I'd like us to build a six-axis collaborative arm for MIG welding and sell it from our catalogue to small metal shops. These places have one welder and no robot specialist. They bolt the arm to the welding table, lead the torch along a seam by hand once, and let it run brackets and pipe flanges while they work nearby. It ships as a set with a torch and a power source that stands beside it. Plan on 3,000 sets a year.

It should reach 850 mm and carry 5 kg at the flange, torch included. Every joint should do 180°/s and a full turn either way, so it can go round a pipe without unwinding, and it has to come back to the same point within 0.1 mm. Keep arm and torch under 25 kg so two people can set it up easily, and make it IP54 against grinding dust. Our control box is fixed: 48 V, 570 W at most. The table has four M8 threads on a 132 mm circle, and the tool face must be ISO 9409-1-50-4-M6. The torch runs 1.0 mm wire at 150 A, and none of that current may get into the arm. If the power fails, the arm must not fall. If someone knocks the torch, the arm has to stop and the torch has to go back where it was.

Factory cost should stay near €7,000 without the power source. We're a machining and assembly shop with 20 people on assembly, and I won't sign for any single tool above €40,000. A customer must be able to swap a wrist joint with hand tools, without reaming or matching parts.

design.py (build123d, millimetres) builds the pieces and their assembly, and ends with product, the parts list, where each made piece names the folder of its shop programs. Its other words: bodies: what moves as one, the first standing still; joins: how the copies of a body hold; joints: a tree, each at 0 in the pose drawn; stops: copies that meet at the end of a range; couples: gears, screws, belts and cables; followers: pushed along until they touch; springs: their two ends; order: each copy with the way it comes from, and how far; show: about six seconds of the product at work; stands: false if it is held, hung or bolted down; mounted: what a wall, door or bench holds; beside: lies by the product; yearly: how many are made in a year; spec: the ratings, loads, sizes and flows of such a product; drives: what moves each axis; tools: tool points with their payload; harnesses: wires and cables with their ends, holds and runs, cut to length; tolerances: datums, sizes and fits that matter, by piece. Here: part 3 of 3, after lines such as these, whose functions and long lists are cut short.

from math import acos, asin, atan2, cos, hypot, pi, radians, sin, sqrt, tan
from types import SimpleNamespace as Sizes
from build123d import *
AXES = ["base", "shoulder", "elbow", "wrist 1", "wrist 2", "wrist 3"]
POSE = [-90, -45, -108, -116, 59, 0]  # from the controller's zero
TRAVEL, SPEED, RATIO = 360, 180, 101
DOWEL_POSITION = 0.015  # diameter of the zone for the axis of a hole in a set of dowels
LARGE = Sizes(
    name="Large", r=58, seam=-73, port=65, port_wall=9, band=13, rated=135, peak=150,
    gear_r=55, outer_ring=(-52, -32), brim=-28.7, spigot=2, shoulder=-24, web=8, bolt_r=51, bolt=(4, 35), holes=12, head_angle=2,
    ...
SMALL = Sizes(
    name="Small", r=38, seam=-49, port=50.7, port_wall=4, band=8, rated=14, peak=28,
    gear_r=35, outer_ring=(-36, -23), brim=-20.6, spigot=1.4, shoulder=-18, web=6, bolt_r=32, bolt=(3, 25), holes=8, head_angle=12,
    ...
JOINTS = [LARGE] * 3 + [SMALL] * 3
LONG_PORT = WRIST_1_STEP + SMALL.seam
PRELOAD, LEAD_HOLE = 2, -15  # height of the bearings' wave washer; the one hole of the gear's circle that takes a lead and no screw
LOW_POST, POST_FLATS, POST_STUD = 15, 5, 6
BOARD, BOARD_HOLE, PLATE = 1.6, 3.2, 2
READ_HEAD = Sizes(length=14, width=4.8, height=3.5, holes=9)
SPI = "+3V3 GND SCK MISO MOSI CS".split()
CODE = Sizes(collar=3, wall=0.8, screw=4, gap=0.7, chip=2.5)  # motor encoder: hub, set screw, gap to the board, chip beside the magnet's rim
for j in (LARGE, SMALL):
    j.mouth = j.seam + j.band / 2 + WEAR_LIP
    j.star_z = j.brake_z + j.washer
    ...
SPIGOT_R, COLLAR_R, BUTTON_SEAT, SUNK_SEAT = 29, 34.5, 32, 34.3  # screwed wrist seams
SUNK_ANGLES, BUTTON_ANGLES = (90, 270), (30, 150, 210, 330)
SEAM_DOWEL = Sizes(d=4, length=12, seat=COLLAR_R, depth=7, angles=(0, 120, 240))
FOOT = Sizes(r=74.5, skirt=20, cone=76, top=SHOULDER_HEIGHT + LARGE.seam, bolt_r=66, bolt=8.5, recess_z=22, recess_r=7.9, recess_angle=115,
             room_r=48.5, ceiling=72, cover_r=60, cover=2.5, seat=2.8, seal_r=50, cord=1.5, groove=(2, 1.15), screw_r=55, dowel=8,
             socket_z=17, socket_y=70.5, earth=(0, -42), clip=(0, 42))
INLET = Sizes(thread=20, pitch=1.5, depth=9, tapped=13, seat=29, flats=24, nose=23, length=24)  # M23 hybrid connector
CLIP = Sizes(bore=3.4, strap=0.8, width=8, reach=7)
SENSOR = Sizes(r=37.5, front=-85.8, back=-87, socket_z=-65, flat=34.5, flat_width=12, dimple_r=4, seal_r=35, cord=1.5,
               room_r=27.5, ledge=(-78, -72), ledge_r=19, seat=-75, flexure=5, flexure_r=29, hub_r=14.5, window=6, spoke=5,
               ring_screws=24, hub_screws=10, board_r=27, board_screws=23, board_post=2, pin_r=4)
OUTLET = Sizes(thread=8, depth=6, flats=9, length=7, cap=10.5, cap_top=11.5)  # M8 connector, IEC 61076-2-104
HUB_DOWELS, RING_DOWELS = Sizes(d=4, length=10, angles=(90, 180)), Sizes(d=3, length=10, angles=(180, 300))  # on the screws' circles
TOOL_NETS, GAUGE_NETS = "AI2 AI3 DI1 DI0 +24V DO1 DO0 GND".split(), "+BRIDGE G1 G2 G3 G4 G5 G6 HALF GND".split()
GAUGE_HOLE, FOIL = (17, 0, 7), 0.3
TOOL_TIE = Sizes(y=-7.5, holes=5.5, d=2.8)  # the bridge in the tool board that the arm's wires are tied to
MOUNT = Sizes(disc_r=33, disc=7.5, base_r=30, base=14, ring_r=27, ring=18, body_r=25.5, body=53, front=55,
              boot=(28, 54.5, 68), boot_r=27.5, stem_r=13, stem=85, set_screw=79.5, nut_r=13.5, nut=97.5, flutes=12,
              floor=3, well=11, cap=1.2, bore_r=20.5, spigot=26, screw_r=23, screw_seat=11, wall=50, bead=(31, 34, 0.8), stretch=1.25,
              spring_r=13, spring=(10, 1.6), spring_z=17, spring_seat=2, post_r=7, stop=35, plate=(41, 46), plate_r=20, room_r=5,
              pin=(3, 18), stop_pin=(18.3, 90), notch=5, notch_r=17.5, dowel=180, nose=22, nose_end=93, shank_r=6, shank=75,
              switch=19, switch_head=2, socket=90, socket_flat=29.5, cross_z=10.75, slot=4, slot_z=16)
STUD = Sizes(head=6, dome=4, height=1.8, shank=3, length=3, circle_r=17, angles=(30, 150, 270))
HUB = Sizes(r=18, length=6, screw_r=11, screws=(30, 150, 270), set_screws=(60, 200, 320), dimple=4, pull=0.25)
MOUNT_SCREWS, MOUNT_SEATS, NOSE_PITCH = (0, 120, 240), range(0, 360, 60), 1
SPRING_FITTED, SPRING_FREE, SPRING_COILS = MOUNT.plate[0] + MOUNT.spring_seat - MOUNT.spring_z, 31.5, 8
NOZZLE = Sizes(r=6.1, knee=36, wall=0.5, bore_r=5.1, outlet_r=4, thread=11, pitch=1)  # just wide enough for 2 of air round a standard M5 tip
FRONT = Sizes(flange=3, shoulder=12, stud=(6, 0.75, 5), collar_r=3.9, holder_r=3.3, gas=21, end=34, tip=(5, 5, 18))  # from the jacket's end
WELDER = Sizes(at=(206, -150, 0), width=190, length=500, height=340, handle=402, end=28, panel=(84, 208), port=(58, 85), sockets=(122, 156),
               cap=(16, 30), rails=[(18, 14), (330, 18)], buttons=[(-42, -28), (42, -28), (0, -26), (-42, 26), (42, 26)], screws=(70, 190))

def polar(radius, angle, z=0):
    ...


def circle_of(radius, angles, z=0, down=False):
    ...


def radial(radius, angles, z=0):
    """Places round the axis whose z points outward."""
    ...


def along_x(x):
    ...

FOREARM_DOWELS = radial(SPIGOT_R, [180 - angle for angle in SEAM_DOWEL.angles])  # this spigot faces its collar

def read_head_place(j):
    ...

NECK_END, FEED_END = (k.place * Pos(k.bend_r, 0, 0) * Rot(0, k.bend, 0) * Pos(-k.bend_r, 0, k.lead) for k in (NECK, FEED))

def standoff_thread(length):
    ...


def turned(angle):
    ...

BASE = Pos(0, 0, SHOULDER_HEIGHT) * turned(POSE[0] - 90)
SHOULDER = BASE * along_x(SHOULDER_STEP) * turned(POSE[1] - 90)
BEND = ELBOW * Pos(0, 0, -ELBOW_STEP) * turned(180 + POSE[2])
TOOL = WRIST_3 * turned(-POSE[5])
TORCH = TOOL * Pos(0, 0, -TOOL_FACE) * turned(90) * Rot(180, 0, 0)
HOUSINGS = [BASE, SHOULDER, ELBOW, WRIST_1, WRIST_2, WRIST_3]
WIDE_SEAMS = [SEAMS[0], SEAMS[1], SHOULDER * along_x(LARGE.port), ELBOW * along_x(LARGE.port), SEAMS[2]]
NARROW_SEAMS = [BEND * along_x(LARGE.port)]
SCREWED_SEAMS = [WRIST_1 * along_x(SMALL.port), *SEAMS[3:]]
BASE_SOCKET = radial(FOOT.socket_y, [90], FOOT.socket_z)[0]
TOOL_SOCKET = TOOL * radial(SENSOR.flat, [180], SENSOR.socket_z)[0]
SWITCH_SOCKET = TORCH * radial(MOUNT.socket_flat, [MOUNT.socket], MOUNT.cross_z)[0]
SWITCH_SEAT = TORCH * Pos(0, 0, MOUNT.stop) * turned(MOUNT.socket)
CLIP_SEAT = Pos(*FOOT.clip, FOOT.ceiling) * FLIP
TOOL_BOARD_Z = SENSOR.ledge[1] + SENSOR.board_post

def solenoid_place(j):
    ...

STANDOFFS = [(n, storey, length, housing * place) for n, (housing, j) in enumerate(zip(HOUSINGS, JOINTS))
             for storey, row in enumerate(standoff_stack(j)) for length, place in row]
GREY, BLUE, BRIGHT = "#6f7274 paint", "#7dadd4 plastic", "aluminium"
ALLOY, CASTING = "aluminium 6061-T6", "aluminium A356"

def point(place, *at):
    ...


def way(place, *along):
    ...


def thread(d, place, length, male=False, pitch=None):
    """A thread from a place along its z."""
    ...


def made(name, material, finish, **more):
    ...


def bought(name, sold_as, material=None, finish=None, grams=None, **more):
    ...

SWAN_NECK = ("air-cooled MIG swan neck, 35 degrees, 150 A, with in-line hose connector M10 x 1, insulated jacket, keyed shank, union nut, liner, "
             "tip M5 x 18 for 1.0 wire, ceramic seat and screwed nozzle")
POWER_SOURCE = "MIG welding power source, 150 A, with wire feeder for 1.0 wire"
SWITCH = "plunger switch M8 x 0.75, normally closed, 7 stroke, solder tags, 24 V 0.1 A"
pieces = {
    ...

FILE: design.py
    **made("Torch holder", ALLOY, BRIGHT, threads=[thread(MOUNT.nose, Pos(0, 0, MOUNT.nose_end), -6, True, NOSE_PITCH)]),
    **bought("Neck nut", SWAN_NECK, "brass", "brass", 21, threads=[thread(MOUNT.nose, Pos(0, 0, MOUNT.stem + 0.5), 6.5, False, NOSE_PITCH)]),
    **made("Boot", "rubber CR", "black rubber"), **made("Mount spring", "spring steel", "steel"), **made("Seat ring", "bearing steel 100Cr6", "steel"),
    **bought("Cover screw", "ISO10642 M3x8"), **bought("Earth screw", "ISO4762 M3x6"), **bought("Clamp screw", "ISO4762 M5x16"),
    **bought("Seam countersunk screw", "ISO10642 M3x12"), **bought("Seam screw", "ISO7380 M3x10"), **bought("Read head screw", "ISO4762 M2x6"),
    **bought("Seam dowel", f"hardened dowel pin with puller thread DIN 7979, {SEAM_DOWEL.d} x {SEAM_DOWEL.length}", "steel", "steel", 1),
    **bought("Hub screw", "ISO4762 M4x12"), **bought("Flexure screw", "ISO4762 M3x8"), **bought("Board screw", "ISO7380 M3x8"), **bought("Dowel", "ISO2338 6x10"),
    **bought("Insulator screw", "ISO7380 M6x10"), **bought("Mount screw", "ISO10642 M4x14"), **bought("Body screw", "ISO4762 M3x16"), **bought("Neck set screw", "ISO4026 M6x8"),
    **bought("Hub dowel", f"ISO2338 {HUB_DOWELS.d}x{HUB_DOWELS.length}"), **bought("Ring dowel", f"ISO2338 {RING_DOWELS.d}x{RING_DOWELS.length}"),
    **bought("Mount pin", "ISO2338 {}x{}".format(*MOUNT.pin)), **bought("Screw cap", "cover cap for an M6 hexagon socket screw", "PE", "black plastic", 0.1),
    **bought("Mount set screw", "cone point set screw ISO 4027, M4 x 12", "steel", "blackened steel", 0.8, threads=[thread(4, Location(), -10.2, True)]),
    **bought("Cable clip", "nylon P-clip for a 4 bundle", "PA6", "black plastic", 0.3), **bought("Clip screw", "ISO7380 M3x6"), **bought("Encoder screw", f"ISO4026 M2x{CODE.screw}"),
    **bought("Seat stud", f"press-in rest button with a ground spherical head, 60 HRC, head {STUD.head}, R{STUD.dome}, shank {STUD.shank}", "bearing steel 100Cr6", "steel", 0.4),
    **bought("Sensor seal", f"ORING {2 * SENSOR.seal_r}x{SENSOR.cord}"),
    **bought("Foot seal", f"ORING {2 * FOOT.seal_r}x{FOOT.cord}"), **bought("Lid washer", "nylon washer 3 x 6 x 0.5", "PA6", "white plastic", 0.02),
    **bought("Board spacer", "nylon spacer 3.2 x 6 x 2", "PA6", "white plastic", 0.1),
    **{name: piece for length in (LOW_POST, LARGE.mid_post) for name, piece in bought(
        f"Standoff {length}", f"hexagon standoff M3 x {length}, male and female", "brass", "nickel", 0.16 * length,
        threads=[thread(3, Location(), -POST_STUD, True), thread(3, Pos(0, 0, length), -standoff_thread(length))]).items()},
    **bought("Read head", "absolute magnetic encoder read head, SPI, 3.3 V 30 mA, with leads", "FR4", "green plastic", 1),
    **bought("Strain gauges", "strain gauge foil, six half bridges of 1000 ohms and a matched reference half bridge, with leads", "polyimide", "#c8862a plastic", 0.2),
    **bought("Base socket", "M23 hybrid panel plug with O-ring, 8 + PE contacts of 8 A or more, and a screened data insert of 4", "brass", "nickel", 60,
             threads=[thread(INLET.thread, Location(), -INLET.depth, True, INLET.pitch)]),
    **bought("Tool socket", "M8 panel plug with O-ring, 8 pins, 30 V 1.5 A", "brass", "nickel", 4,
             threads=[thread(OUTLET.thread, Location(), -OUTLET.depth, True, 0.5), thread(OUTLET.thread, Pos(0, 0, OUTLET.length), -5, True, 1)]),
    **bought("Socket cap", "sealing screw cap for an M8 panel plug", "aluminium", BRIGHT, 1.5, threads=[thread(OUTLET.thread, Pos(0, 0, OUTLET.length), -5, False, 1)]),
    **bought("Switch socket", "M5 panel plug with O-ring and leads, 3 pins, 60 V 1 A", "brass", "nickel", 1.5, threads=[thread(5, Location(), -6, True, 0.5)]),
    **bought("Collision switch", SWITCH, "stainless steel", "steel", 5, threads=[thread(8, Pos(0, 0, -MOUNT.switch_head), -10, True, 0.75)]),
    **bought("Switch plunger", SWITCH, "stainless steel", "steel", 0.4),
    **bought("Neck jacket", SWAN_NECK, "brass", "chrome", 99),
    **bought("Neck conductor", SWAN_NECK, "copper", "copper", 51, threads=[thread(FRONT.stud[0], NECK_END * Pos(0, 0, FRONT.shoulder), FRONT.stud[2], True, FRONT.stud[1])]),
    **bought("Neck insulation", SWAN_NECK, "PTFE", "white plastic", 6), **bought("Wire liner", SWAN_NECK, "steel", "steel", 7),
    **bought("Tip holder", SWAN_NECK, "copper", "copper", 4,
             threads=[thread(FRONT.tip[0], Pos(0, 0, FRONT.end), -FRONT.tip[1]), thread(FRONT.stud[0], Pos(0, 0, FRONT.shoulder), FRONT.stud[2], False, FRONT.stud[1])]),
    **bought("Contact tip", SWAN_NECK, "copper", "copper", 3, threads=[thread(FRONT.tip[0], Pos(0, 0, FRONT.end), -FRONT.tip[1], True)]),
    **bought("Nozzle seat", SWAN_NECK, "alumina ceramic", "black plastic", 3.5, threads=[thread(NOZZLE.thread, Pos(0, 0, FRONT.flange), 8, True, NOZZLE.pitch)]),
    **bought("Gas nozzle", SWAN_NECK, "copper", "copper", 9, threads=[thread(NOZZLE.thread, Pos(0, 0, FRONT.flange), 8, False, NOZZLE.pitch)]),
    **bought("Welder case", POWER_SOURCE, "steel", "#a9b0a2 paint", 16400), **bought("Welder bar", POWER_SOURCE, "aluminium", "#d8d8d8 paint", 170),
    **bought("Welder frame", POWER_SOURCE, "PA6", "black plastic", 1200),
    **bought("Welder panel", POWER_SOURCE, "ABS", "#6a625e plastic", 100), **bought("Welder display", POWER_SOURCE, "acrylic", "#2a1512 plastic", 2),
    **bought("Welder knob", POWER_SOURCE, "ABS", "#8a8a86 plastic", 5), **bought("Welder window", POWER_SOURCE, "PC", "clear", 50),
    **bought("Welder button", POWER_SOURCE, "ABS", "#8a8a86 plastic", 0.2), **bought("Welder screw head", POWER_SOURCE, "steel", "zinc steel", 0.5),
    **bought("Welder socket", POWER_SOURCE, "brass", "brass", 4), **bought("Welder job display", POWER_SOURCE, "acrylic", "#2a1512 plastic", 0.2)}


def named(name, count=1, group=0):
    """The names of a piece's copies, taken in groups of count."""
    return [f"{name}-{group * count + k + 1}" for k in range(count)]


def one_each(*names):
    return [f"{name}-1" for name in names]


def part(n, name):
    return f"{JOINTS[n].name} {name}-{n % 3 + 1}"


def parts(n, name, count):
    return named(f"{JOINTS[n].name} {name}", count, n % 3)


def lid_washers(n):
    before = sum(len(j.posts) for j in JOINTS[:n])
    return [f"Lid washer-{before + k + 1}" for k in range(len(JOINTS[n].posts))]


def standoff_names(n, storey):
    return [f"Standoff {length}-{sum(other[2] == length for other in STANDOFFS[:k + 1])}" for k, (joint, row, length, _) in enumerate(STANDOFFS) if (joint, row) == (n, storey)]


HOUSING_NAMES = [*named("Large housing", 3), "Small housing-1", "Long neck housing-1", "Small housing-2"]
GEAR_FIXED, GEAR_OUTPUT = ["outer ring", "flexspline", "crossed rollers", "lip seal"], ["output ring", "output track", "front bearing outer"]
GEAR_INPUT = ["wave generator", "front bearing inner"]
NECK_PARTS = one_each("Neck jacket", "Neck nut", "Neck insulation", "Neck conductor", "Wire liner", "Tip holder", "Contact tip", "Nozzle seat", "Gas nozzle")
WELDER_PARTS = [*one_each("Welder case", "Welder frame", "Welder bar", "Welder panel", "Welder window", "Welder job display"), *named("Welder display", 2),
                *named("Welder knob", 2), *named("Welder button", len(WELDER.buttons)), *named("Welder screw head", 3), *named("Welder socket", 2)]


def housing_side(n):
    j = JOINTS[n]
    single = [*GEAR_FIXED, "end plate", "rear bearing outer", "preload washer", "stator", "wear ring", "drive board", "solenoid", "brake bracket", "wire plate", "gasket", "lid"]
    return [HOUSING_NAMES[n], *[part(n, name) for name in single], *parts(n, "gear screw", j.holes - 1), *parts(n, "lid screw", len(j.posts)), *lid_washers(n),
            *parts(n, "bracket screw", 2), *named("Read head", 1, n), *named("Read head screw", 2, n), *[name for storey in range(3) for name in standoff_names(n, storey)]]


def output_side(n):
    return [part(n, name) for name in (*GEAR_OUTPUT, "wire sleeve")]


def rotor_side(n):
    single = [*GEAR_INPUT, "shaft", "rear bearing inner", "rotor", "wave spring", "brake shim", "retaining ring", "encoder hub", "encoder ring"]
    return [*[part(n, name) for name in single], *parts(n, "friction washer", 2), *named("Encoder screw", 1, n)]


def clamp_names(n):
    """Halves, screws and flat ring of the nth clamped seam."""
    size, group = ("Large", n) if n < 5 else ("Forearm", 0)
    return named(f"{size} clamp half", 2, group), named("Clamp screw", 2, n), named(f"{size} flat ring", 1, group)


def screwed_names(n):
    return named("Seam dowel", 3, n), named("Seam countersunk screw", 2, n), named("Seam screw", 4, n), named("Small flat ring", 1, n)


def clamped(*seams):
    return [name for n in seams for names in clamp_names(n) for name in names]

def screwed(n):
    return [name for names in screwed_names(n) for name in names]


LINKS = ["foot", "shoulder link", "upper arm", "forearm", "wrist 1 link", "wrist 2 link", "tool end"]
CARRIERS = [LINKS[n] for n in (1, 2, 2, 3, 4, 5)]  # the link that each joint's housing belongs to
bodies = {
    "foot": ["Foot-1", *output_side(0), *clamped(0)],
    "shoulder link": [*housing_side(0), *output_side(1), *clamped(1)],
    "upper arm": [*housing_side(1), *housing_side(2), "Upper tube-1", *named("Upper flare", 2), *clamped(2, 3)],
    "forearm": [*one_each("Elbow bend", "Forearm flare", "Forearm tube", "Forearm end"), *output_side(2), *housing_side(3), *clamped(4, 5), *screwed(0)],
    "wrist 1 link": [*housing_side(4), *output_side(3), *screwed(1)],
    "wrist 2 link": [*housing_side(5), *output_side(4), *screwed(2)],
    "tool end": [*one_each("Sensor body", "Flexure", "Strain gauges", "Tool flange", "Sensor seal", "Tool board", "Tool socket", "Socket cap", "Dowel", "Insulator", "Mount hub",
                           "Mount base", "Collision switch", "Switch socket", "Spacer ring", "Mount body", "Seat ring", "Boot"),
                 *output_side(5), *screwed(3), *named("Hub screw", 4), *named("Flexure screw", 6), *named("Hub dowel", 2), *named("Ring dowel", 2),
                 *named("Board spacer", 2), *named("Board screw", 2), *named("Insulator screw", 4), *named("Screw cap", 4), *named("Mount screw", 3),
                 *named("Mount set screw", 3), *named("Body screw", 3), *named("Mount pin", 2), *named("Mount spring", 6)],
    "torch": [*one_each("Torch holder", "Neck set screw"), *named("Seat stud", 3), *NECK_PARTS],
    "plunger": ["Switch plunger-1"],
    **{f"{axis} rotor": rotor_side(n) for n, axis in enumerate(AXES)},
    **{f"{axis} star": [part(n, "brake star")] for n, axis in enumerate(AXES)},
    **{f"{axis} catch": [part(n, "brake catch")] for n, axis in enumerate(AXES)}}

# No joint has a stop. The controller also ends a move where links would meet, as at 160 degrees of the elbow; the ranges are the joints' own
# Star and friction washers are degreased and run dry, bronze on hardened steel at a friction of 0.2; the sealed rear bearing keeps the gear's grease from them.
# Each brake is run in and its shim picked on the bench, so that a locked star slips at 1.8 Nm (large) or 0.34 Nm (small). That holds 182 and 34 Nm at the joint;
# forced back against the gear's friction too, a joint gives at 280 and 53 Nm, less than the 369 and 70 Nm that the gears bear for a moment.
# At a gear efficiency of 65 % the large motors give 137 Nm at 13.5 A and 163 Nm at 16 A, and the small ones 14.7 Nm at 1.6 A and 29 Nm at 3.2 A.
# Screws, standoffs and solenoids go in with thread locker, except the lids' screws and the torch's set screws; no join says so
joints, couples, drives = [], [], []
joins = [["Upper flare-1", "Upper tube-1", "weld"], ["Upper flare-2", "Upper tube-1", "weld"],  # clocked in a jig, laser welded all round and dressed flush
         ["Forearm flare-1", "Forearm tube-1", "weld"], ["Forearm end-1", "Forearm tube-1", "weld"],
         ["Strain gauges-1", "Flexure-1", "glue"], ["Seat ring-1", "Mount body-1", "glue"], *[[stud, "Torch holder-1", "press"] for stud in named("Seat stud", 3)],
         *[[pin, collar, "press"] for n, collar in enumerate([*HOUSING_NAMES[3:], "Sensor body-1"]) for pin in named("Seam dowel", 3, n)],
         *[[pin, "Flexure-1", "press"] for pin in named("Hub dowel", 2) + named("Ring dowel", 2)],
         ["Mount pin-1", "Mount base-1", "press"], ["Mount pin-2", "Mount body-1", "press"]]
for n, (axis, j, place) in enumerate(zip(AXES, JOINTS, HOUSINGS)):
    line = {"at": point(place), "axis": way(place, 0, 0, 1 if j is LARGE else -1)}
    joints += [{"name": axis, "type": "hinge", "on": LINKS[n], "moves": LINKS[n + 1], **line, "range": [-TRAVEL - POSE[n], TRAVEL - POSE[n]]},
               {"name": f"{axis} rotor", "type": "hinge", "on": CARRIERS[n], "moves": f"{axis} rotor", **line},
               {"name": f"{axis} slip clutch", "type": "hinge", "on": f"{axis} rotor", "moves": f"{axis} star", **line,
                "holds_by": [parts(n, "friction washer", 2)[1], part(n, "brake star")]},
               {"name": f"{axis} brake", "type": "slide", "on": CARRIERS[n], "moves": f"{axis} catch", "at": point(place * solenoid_place(j)),
                "axis": way(place, 0, 0, -1), "range": [0, j.stroke]}]
    couples.append({"follows": f"{axis} rotor", "drive": axis, "ratio": RATIO if CARRIERS[n] == LINKS[n] else -RATIO,
                    "between": [part(n, "wave generator"), part(n, "flexspline" if n < 2 else "output ring")], "unit": True})
    drives += [{"joint": axis, "by": [part(n, "stator"), part(n, "rotor")], "rated": j.rated, "peak": j.peak, "speed": SPEED, "brake": True},
               {"joint": f"{axis} brake", "by": [part(n, "solenoid"), part(n, "brake catch")], "rated": 2, "peak": 5, "speed": 100}]
    joins += [[part(n, "stator"), HOUSING_NAMES[n], "glue"], [part(n, "wear ring"), HOUSING_NAMES[n], "snap"],
              *[[part(n, a), part(n, b), how] for a, b, how in (
                  ("rotor", "shaft", "glue"), ("shaft", "wave generator", "press"), ("rear bearing inner", "shaft", "press"),
                  ("rear bearing outer", "end plate", "glue"), ("wire sleeve", "output ring", "snap"))]]  # the bearing's glue sets under its washer's preload


# ---------------------------------------------------------------- order of assembly
def put(names, place, travel, *along):
    """They come from the place's +z, or from its -z if the travel is negative."""
    return {"put": [names] if isinstance(names, str) else names, "from": way(place, *along or (0, 0, 1 if travel > 0 else -1)), "travel": abs(travel)}


def joint_group(n):
    j, at, axis = JOINTS[n], HOUSINGS[n], AXES[n]
    washers = parts(n, "friction washer", 2)
    return {"group": f"{axis} joint", "steps": [
        {"put": [HOUSING_NAMES[n]]}, put(part(n, "stator"), at, -90),
        {"group": f"{axis} gear", "steps": [
            {"put": [part(n, name) for name in GEAR_FIXED + GEAR_OUTPUT + GEAR_INPUT]}, put(part(n, "shaft"), at, 50),
            put([part(n, "rear bearing inner"), part(n, "rear bearing outer")], at, 75), put(part(n, "preload washer"), at, 75),
            put(part(n, "end plate"), at, 75), put(part(n, "rotor"), at, 55)]},
        put(f"@{axis} gear", at, -110), put(parts(n, "gear screw", j.holes - 1), at, -65),
        put(named("Read head", 1, n), at, -30), put(named("Read head screw", 2, n), at, -35), put(part(n, "wear ring"), at, -20),
        *[put(name, at, 60) for name in (washers[0], part(n, "brake star"), washers[1], part(n, "wave spring"), part(n, "brake shim"), part(n, "retaining ring"))],
        put([part(n, "encoder hub"), part(n, "encoder ring")], at, 60), put(named("Encoder screw", 1, n), at, 85, 1, 0, 0),
        {"group": f"{axis} catch", "steps": [{"put": [part(n, "brake bracket")]}, put([part(n, "solenoid"), part(n, "brake catch")], at, 20)]},
        put(f"@{axis} catch", at, 55), put(parts(n, "bracket screw", 2), at, 55), put(part(n, "wire sleeve"), at, -120), put(standoff_names(n, 0), at, 55),
        put(part(n, "drive board"), at, 50), put(standoff_names(n, 1), at, 40), put(part(n, "wire plate"), at, 30), put(standoff_names(n, 2), at, 30)]}


def clamp_steps(n):
    seam, (pair, screws, flat) = (WIDE_SEAMS + NARROW_SEAMS)[n], clamp_names(n)
    return [*[put(name, seam, 65, 0, side, 0) for names in (pair, screws) for name, side in zip(names, (1, -1))], stretched(flat)]


def screwed_steps(n):
    dowels, sunk, button, flat = screwed_names(n)
    return [*[put(name, SCREWED_SEAMS[n], 20, *polar(1, a)) for name, a in zip(dowels + sunk + button, SEAM_DOWEL.angles + SUNK_ANGLES + BUTTON_ANGLES)], stretched(flat)]


def stretched(band):
    return {"put": band, "in_place": "opened"}  # an endless rubber band, stretched over the joint and let go on its seam


order = [
    {"put": ["Foot-1"]}, put("Base socket-1", BASE_SOCKET, 20), put(one_each("Earth screw", "Cable clip"), Location(), -85), put("Clip screw-1", Location(), -85),
    joint_group(0), put("@base joint", BASE, 20), *clamp_steps(0),
    put("Foot seal-1", Location(), -10), put("Foot cover-1", Location(), -10), put(named("Cover screw", 4), Location(), -15),
    joint_group(1), put("@shoulder joint", SHOULDER, 20), *clamp_steps(1),
    {"group": "upper tube", "steps": [{"put": ["Upper tube-1"]}, put("Upper flare-1", WIDE_SEAMS[2], -20), put("Upper flare-2", WIDE_SEAMS[3], -20)]},
    put("@upper tube", WIDE_SEAMS[2], 20), *clamp_steps(2),
    joint_group(2), put("@elbow joint", WIDE_SEAMS[3], -20), *clamp_steps(3),
    put("Elbow bend-1", BEND, -20), *clamp_steps(4),
    {"group": "forearm tube", "steps": [{"put": ["Forearm tube-1"]}, put("Forearm flare-1", NARROW_SEAMS[0], -20), put("Forearm end-1", NARROW_SEAMS[0], 20)]},
    put("@forearm tube", NARROW_SEAMS[0], 20), *clamp_steps(5),
    *[step for n in range(3) for step in (joint_group(n + 3), put(f"@{AXES[n + 3]} joint", SCREWED_SEAMS[n], -20), *screwed_steps(n))],
    {"group": "sensor", "steps": [
        {"put": ["Flexure-1"]}, put(named("Hub dowel", 2), TOOL, -15), put(named("Ring dowel", 2), TOOL, 15),
        put("Strain gauges-1", TOOL, 15), put("Tool flange-1", TOOL, -15), put(named("Hub screw", 4), TOOL, 20),
        put("Sensor seal-1", TOOL, 20), put("Sensor body-1", TOOL, 20), put(named("Flexure screw", 6), TOOL, 45), put(named("Board spacer", 2), TOOL, 35),
        put("Tool board-1", TOOL, 35), put(named("Board screw", 2), TOOL, 40), put("Tool socket-1", TOOL_SOCKET, 15)]},
    put("@sensor", TOOL, -20), *screwed_steps(3), put("Socket cap-1", TOOL_SOCKET, 15),
    *[put(names, HOUSINGS[n], 65) for n in range(6) for names in (part(n, "gasket"), part(n, "lid"), lid_washers(n), parts(n, "lid screw", len(JOINTS[n].posts)))],
    put("Dowel-1", TORCH, 15), put("Insulator-1", TORCH, 15), put(named("Insulator screw", 4), TORCH, 20), put(named("Screw cap", 4), TORCH, 10),
    put("Mount hub-1", TORCH, 10), put(named("Mount screw", 3), TORCH, 20),
    {"group": "mount", "steps": [  # the body's screws take hold before the springs press, and draw it down straight
        {"put": ["Mount base-1"]}, put("Mount pin-1", TORCH, 30), put(one_each("Collision switch", "Switch plunger"), TORCH, 25), put("Switch socket-1", SWITCH_SOCKET, 15),
        put("Spacer ring-1", TORCH, 35), put(named("Mount spring", 6), TORCH, 30),
        {"group": "holder", "steps": [{"put": ["Torch holder-1"]}, put(named("Seat stud", 3), TORCH, 55)]}, put("@holder", TORCH, 15),
        {"group": "body", "steps": [{"put": ["Mount body-1"]}, put("Mount pin-2", TORCH, 20), put("Seat ring-1", TORCH, -40)]}, put("@body", TORCH, 85),
        put(named("Body screw", 3), TORCH, -25), put("Boot-1", TORCH, 75)]},
    put("@mount", TORCH, 15), *[put(name, TORCH, 20, *polar(1, angle)) for name, angle in zip(named("Mount set screw", 3), HUB.set_screws)],
    put(NECK_PARTS, TORCH, 25), put("Neck set screw-1", TORCH, 15, 0, -1, 0),
    {"put": WELDER_PARTS, "from": [1, 0, 0], "travel": 100}]

# ---------------------------------------------------------------- wiring
# 48 V, 12 A (18 A for moments): from the control box, which fuses the rail and holds the arm's moves to 570 W, to the base socket.
#   It passes the large boards on their planes, by J8 (shaft side) and J2 (port side). From the elbow on it leaves by J1,
#   where F1 guards the thinner wires further out (large 6.3 A, small 4 A, both slow); F2 guards the brake's leads.
#   The three large boards are alike, so J1 stays empty in base and shoulder, and J8 in the elbow.
#   On the small boards the outlet J1 is a Nano-Fit and the inlet J2 a Micro-Fit, so neither takes the other's plug
#   What the motors give back in braking returns by the same wires to the box's absorber, which stays on the arm's side of the contactors and holds 54 V.
# An emergency stop is of category 1: the motors brake on the path, the catches drop at rest, and then the box opens its contactors.
#   In each joint two processors watch the bus, the rail, the current and both encoders, and each alone can shut the bridge and cut the solenoid.
#   If the box's telegrams or its supply fail, the joint brakes by shorting its motor, and drops its catch at rest or after 0.3 s.
# 3.3 V, 0.15 A for logic and encoders is made on each board, the gate supply in each gate driver, and 24 V, 0.6 A for the tool socket on the tool board.
# RS-485: the hybrid cable's screened pair ends in the base socket's data insert, whose screen is bonded to the foot. Inside the closed metal arm
#   a twisted pair goes from board to board by J3 (shaft side) and J4 (port side), and each board clamps both lines.
#   The pair is twisted by itself all the way, with a lay of 20; between the ties it is drawn straight
# In each joint: motor on J5 from the three half bridges (large 13.5 A, 16 A peak; small 1.6 A, 3.2 A peak), brake solenoid on J6 from Q7 and Q8 in series,
#   output read head on J7; the motor encoder's chip is on the board's underside.
# Tool board: power and bus on J1, tool socket on J2, strain gauges on J3.
# The collision switch ends at its own socket, from which the hose pack leads it to the box's safeguard input.
#   That socket is screwed in with its leads free, which are then soldered to the switch in the mount's open back.
# Free lengths in each joint: from the ties to J1 to J4 and J8, and of the leads to J5 to J7; then those from hold to hold, base first
LEADS = {"Large": {"J1": 50, "J2": 60, "J3": 54, "J4": 35, "J5": 82, "J6": 20, "J7": 132, "J8": 54},
         "Small": {"J1": 35, "J2": 51, "J3": 42, "J4": 34, "J5": 57, "J6": 20, "J7": 95}}
TRUNKS = [264, 212, 423, 561, 182, 155, 122]
# Each pole is several fine wires, each in a contact of its own: count, size, and amps of the pole. They lie loose side by side, so each twists by itself.
# A full turn over the stretch along the axis alone is 2790 degrees a metre in a large joint (129 long), where AWG22 bears 2990, and 3710 in a small one (97), where AWG26 bears 3950.
TRUNK_WIRES = [*[(LARGE.strands, "AWG22", 12)] * 3, (SMALL.strands, "AWG22", 5.2), *[(SMALL.strands, "AWG26", amps) for amps in (3.6, 2, 0.5)]]
COLOURS = "red black yellow green blue white brown orange violet".split()


def board_plug(n, ref, **more):
    return {"board": part(n, "drive board"), "ref": ref, **more}


def wire_end(copy, by, place, at, out, row, pitch):
    return {"on": copy, "by": by, "at": point(place, *at), "out": way(place, *out), "row": way(place, *row), "pitch": pitch}


def joint_side(n, side, **when):
    """One end of a harness between joints: two plugs and a tie over two turns of silicone tape, and the way from there through the shaft or the port."""
    j, place, key = JOINTS[n], HOUSINGS[n], f"j{n + 1}"
    x, refs = (0, ("J8" if n < 2 else "J1", "J3")) if side == "shaft" else (j.tie_x, ("J2", "J4"))
    contacts = 2 * (SMALL if "J1" in refs else j).strands
    threaded = {"fitted_in_place": True} if side == "shaft" else {}
    bows = {ref: point(place, (x + j.plugs[ref][0]) / 2, j.plugs[ref][1] / 2, z) for ref, z in zip(refs, (j.lid_top - 6, j.tie_z + 5))}
    return Sizes(ends={key + ref: board_plug(n, ref, keyed="like sockets carry the same rail or bus", **threaded, **when) for ref in refs},
                 holds={key: {"tie": part(n, "wire plate"), "at": point(place, x, 0, j.tie_z), "along": way(place), **when}},
                 runs=[{"via": [key, LEADS[j.name][ref], bows[ref], key + ref], "cover": "twisted"} for ref in refs], start=key, wires=[],
                 way=[point(place, *at) for at in ([(0, 0, j.post_z), (0, 0, j.teeth[0])] if side == "shaft" else [(x, 0, j.board_z), (j.port, 0, 2)])],
                 pins=[f"{key}{ref}.{pin + 1}" for ref, count in zip(refs, (contacts, 2)) for pin in range(count)], rail="+48V_FUSED" if "J1" in refs else "+48V")


FOOT_SIDE = Sizes(ends={"inlet": wire_end("Base socket-1", "lead", BASE_SOCKET, (0, 0, -INLET.depth), (0, 0, -1), (0, 1, 0), 1.8),
                        "earth": {"on": "Earth screw-1", "by": "ring M3", "at": [*FOOT.earth, FOOT.ceiling], "out": [0, 1, 0], "row": [0, 0, -1]}},
                  holds={"clip": {"by": "Cable clip-1", "at": point(CLIP_SEAT, 0, -CLIP.reach, CLIP.bore / 2 + CLIP.strap), "along": [1, 0, 0]}},
                  runs=[["inlet", 135, [20, 0, 15], "earth"], {"via": ["inlet", 90, [-18, 35, 50], "clip"], "cover": "twisted"}], start="clip",
                  wires=[["FE", "inlet.9", "earth.1", "AWG16 PTFE green-yellow"]], way=[[24, 22, 50], [8, 4, 34], [0, 0, 60]], pins=[f"inlet.{pin}" for pin in range(1, 9)], rail="+48V")
TOOL_SIDE = Sizes(ends={"tool": {"board": "Tool board-1", "ref": "J1"}},
                  holds={"bridge": {"tie": "Tool board-1", "at": point(TOOL, 0, TOOL_TIE.y, TOOL_BOARD_Z + BOARD + 1.3), "along": way(TOOL, 0, 1, 0)}},
                  runs=[["bridge", 9, "tool"]], start="bridge", wires=[], way=[point(TOOL, 0, 0, SMALL.gear_end)], pins=[f"tool.{pin}" for pin in range(1, 7)], rail="+48V")


def trunk(n, name, after, a, b, *between, **run):
    """Fine-stranded torsion wire, held on both sides of its joint; it twists along the axis, in the sleeve."""
    count, size, amps = TRUNK_WIRES[n]
    poles = [("GND", "black"), (a.rail if a.rail == b.rail else f"{a.rail}>{b.rail}", "red")]
    wires = [*[(net, f"{size} PTFE flex {colour}", amps / count) for net, colour in poles for _ in range(count)],
             ("BUS_A", "twisted pair AWG26 PTFE flex white", 0.06), ("BUS_B", "twisted pair AWG26 PTFE flex black", 0.06)]
    return {"name": name, "after": after, "ends": a.ends | b.ends, "holds": a.holds | b.holds,
            "runs": [*a.runs, {"via": [a.start, TRUNKS[n], *a.way, *between, *b.way[::-1], b.start], **run}, *b.runs],
            "wires": [*[[net, start, end, *wire] for (net, *wire), start, end in zip(wires, a.pins, b.pins)], *a.wires]}


def lead(name, after, start, end, length, points, nets, size, amps, colours=COLOURS, **run):
    return {"name": name, "after": after, "ends": {"a": start, "b": end}, "runs": [{"via": ["a", length, *points, "b"], **run}],
            "wires": [[net, f"a.{k + 1}", f"b.{k + 1}", f"{size} {colours[k]}", amps] for k, net in enumerate(nets)]}


def joint_leads(n):
    j, place, axis = JOINTS[n], HOUSINGS[n], AXES[n].capitalize()
    length, after, top = LEADS[j.name], part(n, "wire plate"), j.board_z + BOARD
    notch, riser = place * turned(j.motor_leads), j.tie_x + 2
    # a small motor's leads are led outward under the brake's star before they rise
    crest = top + 0.45 * j.r
    climb = [(riser, j.board_z), (riser, crest)] if j is LARGE else [(j.stator_r - 1, j.stack[1] + 3), (riser, j.stack[1] + 3), (riser, crest), (hypot(*j.plugs["J5"][:2]), crest)]
    toward = (Vector(j.plugs["J6"][:2]) - Vector(polar(*j.catch))).normalized()
    hole = [point(place, *polar(j.bolt_r, LEAD_HOLE, z)) for z in (j.outer_ring[0] + 3, j.shoulder, j.shoulder + j.web + 3, top + 6)]
    return [lead(f"{axis} motor", after, wire_end(part(n, "stator"), "lead", notch, (j.stator_r - 0.7 * j.lead_pitch, 0, j.stack[1]), (0, 0, 1), (0, 1, 0), j.lead_pitch), board_plug(n, "J5"),
                 length["J5"], [point(notch, r, 0, z) for r, z in climb], "UVW",
                 *(("AWG16 PTFE", 13.5) if j is LARGE else ("AWG24 silicone", 1.6)), COLOURS[2:], dressed=j is SMALL),
            lead(f"{axis} brake", after, wire_end(part(n, "solenoid"), "lead", place * solenoid_place(j), toward * (j.coil[0] / 2 - 3) + (0, 0, j.coil[1]),
                                                  (0, 0, 1), (-toward.Y, toward.X, 0), 1.25),
                 board_plug(n, "J6"), length["J6"], [], ["+BRAKE", "BRAKE"], "AWG28 silicone", 0.06),
            lead(f"{axis} read head", after, wire_end(f"Read head-{n + 1}", "lead", place * read_head_place(j), (0, READ_HEAD.length / 2, 2.8), (0, 1, 0), (1, 0, 0), 0.65),
                 board_plug(n, "J7", fitted_in_place=True), length["J7"], hole, SPI, "AWG32 PTFE", 0.03, cover="shrink")]


harnesses = [
    trunk(0, "Foot", "@base joint", FOOT_SIDE, joint_side(0, "shaft")),
    trunk(1, "Shoulder", "@shoulder joint", joint_side(0, "port"), joint_side(1, "shaft")),
    trunk(2, "Upper arm", "@elbow joint", joint_side(1, "port"), joint_side(2, "port"), cover="ties"),
    trunk(3, "Forearm", "@wrist 1 joint", joint_side(2, "shaft"), joint_side(3, "port"), point(NARROW_SEAMS[0])),
    trunk(4, "Wrist 1", "@wrist 2 joint", joint_side(3, "shaft"), joint_side(4, "port")),
    trunk(5, "Wrist 2", "@wrist 3 joint", joint_side(4, "shaft"), joint_side(5, "port")),
    trunk(6, "Wrist 3", "Tool socket-1", joint_side(5, "shaft", after="@sensor"), TOOL_SIDE),
    *[harness for n in range(6) for harness in joint_leads(n)],
    lead("Tool socket", "Tool socket-1", wire_end("Tool socket-1", "lead", TOOL_SOCKET, (0, 0, -OUTLET.depth), (0, 0, -1), (0, 1, 0), 0.72),
         {"board": "Tool board-1", "ref": "J2", "fitted_in_place": True, "keyed": "by length"}, 27, [point(TOOL, -17, 0, TOOL_BOARD_Z + 13)], TOOL_NETS, "AWG30 PTFE", 0.6),
    lead("Strain gauges", "Tool board-1", wire_end("Strain gauges-1", "lead", TOOL, (GAUGE_HOLE[0], 0, SENSOR.ledge[0] + FOIL), (0, 0, 1), (0, 1, 0), 0.64),
         {"board": "Tool board-1", "ref": "J3", "fitted_in_place": True, "keyed": "by length"}, 28, [point(TOOL, GAUGE_HOLE[0], 0, TOOL_BOARD_Z + 7)], GAUGE_NETS, "AWG32 PTFE", 0.01),
    lead("Collision switch", "Switch socket-1", wire_end("Switch socket-1", "lead", SWITCH_SOCKET, (0, 0, -6), (0, 0, -1), (0, 1, 0), 1.2),
         wire_end("Collision switch-1", "solder", SWITCH_SEAT, (1, 0, -MOUNT.switch - 1.2), (1, 0, 0), (0, 1, 0), 2), 24,
         [point(TORCH, *polar(HUB.r - 2, MOUNT.socket, MOUNT.slot_z - 1.2))], ["STOP_OUT", "STOP_IN"], "AWG28 PTFE", 0.1)]

# ---------------------------------------------------------------- a weld, in the controller's angles: a straight fillet, then once round a pipe
APPROACH, RETREAT = (-139.1, -84.6, -115, -70.4, 90, 130.9), (-121.3, -102.9, -92.3, -74.8, 90, -211.3)
WELD = [(-139.1, -88.4, -121.1, -60.5, 90, 130.9), (-131.9, -93.6, -115.7, -60.6, 90, 138.1), (-126, -99.9, -108.6, -61.5, 90, 144),
        (-121.3, -106.7, -99.8, -63.5, 90, 148.7), (-116.6, -110.2, -95.1, -64.8, 90, 108.4), (-110.5, -108.3, -97.7, -64, 90, 69.5),
        (-105.6, -101.9, -106.1, -62, 90, 29.4), (-104.7, -93.7, -115.6, -60.6, 90, -14.7), (-109.8, -88.9, -120.6, -60.5, 90, -64.8),
        (-117.9, -91.6, -117.9, -60.5, 90, -117.9), (-122.4, -99.4, -109.2, -61.4, 90, -167.4), (-121.3, -106.7, -99.8, -63.5, 90, -211.3)]


def go(angles, seconds, **more):
    return {"move": {axis: round(angle - drawn, 1) for axis, angle, drawn in zip(AXES, angles, POSE)}, "seconds": seconds, **more}


show = [go(APPROACH, 1), *[go(angles, 0.3, steady=True) for angles in WELD], go(RETREAT, 0.3), go(POSE, 1.4),
        {"move": {f"{axis} brake": j.stroke for axis, j in zip(AXES, JOINTS)}, "seconds": 0.2}]


# ---------------------------------------------------------------- tolerances
def dowel_holes(places):
    """The holes of a set are held to each other so closely that its dowels go into any mate."""
    return {"features": [{"at": point(place, 0, 0, -2), "size": "H7", "position": DOWEL_POSITION} for place in places]}


def collar_dowels(seam):
    return [seam * place for place in radial(COLLAR_R, SEAM_DOWEL.angles)]


def hub_dowels(z):
    return circle_of(SENSOR.hub_screws, HUB_DOWELS.angles, z)


def ring_dowels(z):
    return circle_of(SENSOR.ring_screws, RING_DOWELS.angles, z)


tolerances = {"Flexure": dowel_holes(hub_dowels(SENSOR.ledge[0]) + ring_dowels(SENSOR.ledge[0])), "Tool flange": dowel_holes(hub_dowels(SENSOR.ledge[0] - SENSOR.flexure)),
              "Sensor body": dowel_holes(ring_dowels(SENSOR.ledge[1]) + collar_dowels(Pos(0, 0, SMALL.seam))), "Forearm end": dowel_holes(FOREARM_DOWELS),
              "Small housing": dowel_holes(collar_dowels(along_x(SMALL.port))), "Long neck housing": dowel_holes(collar_dowels(along_x(LONG_PORT)))}

product = {
    "name": "Six-axis collaborative welding arm",
    "yearly": 3000,
    "pieces": pieces, "bodies": bodies, "joins": joins, "couples": couples, "drives": drives, "order": order, "harnesses": harnesses, "tolerances": tolerances,
    # A blow from the side tips the torch holder over one or two of its studs, which presses the switch too; only the straight push is a joint
    "joints": [*joints, *[{"name": name, "type": "slide", "on": "tool end", "moves": body, "at": point(TORCH, 0, 0, z), "axis": way(TORCH, 0, 0, -1),
                           "range": [0, MOUNT.plate[0] - MOUNT.stop]} for name, body, z in (("collision", "torch", MOUNT.wall), ("switch", "plunger", MOUNT.stop))]],
    "followers": [{"joint": "switch", "between": ["Switch plunger-1", "Torch holder-1"], "toward": -1}],
    "stops": [{"joint": "collision", "at": 0, "between": ["Seat stud-1", "Seat ring-1"]},
              {"joint": "collision", "at": MOUNT.plate[0] - MOUNT.stop, "between": ["Torch holder-1", "Mount base-1"]}],
    "springs": [{"copy": name, "from": ["tool end", point(TORCH * seat)], "to": ["torch", point(TORCH * seat, 0, 0, SPRING_FITTED)]}
                for name, seat in zip(named("Mount spring", 6), circle_of(MOUNT.spring_r, MOUNT_SEATS, MOUNT.spring_z))],
    "tools": [{"on": "Tool flange-1", "at": point(TORCH), "payload_kg": 5}],
    "show": show,
    # In use a hose pack leads wire, gas and current from the welder to the connector on the neck's tail, and a work lead goes back
    "stands": False, "mounted": ["Foot-1"], "beside": WELDER_PARTS,
    "spec": {"grams": 20600 + 600, "volts": 48, "watts": 570, "ip": 54, "mates": [["Foot-1", "PCD 132"], ["Tool flange-1", "PCD 50"]]},
}
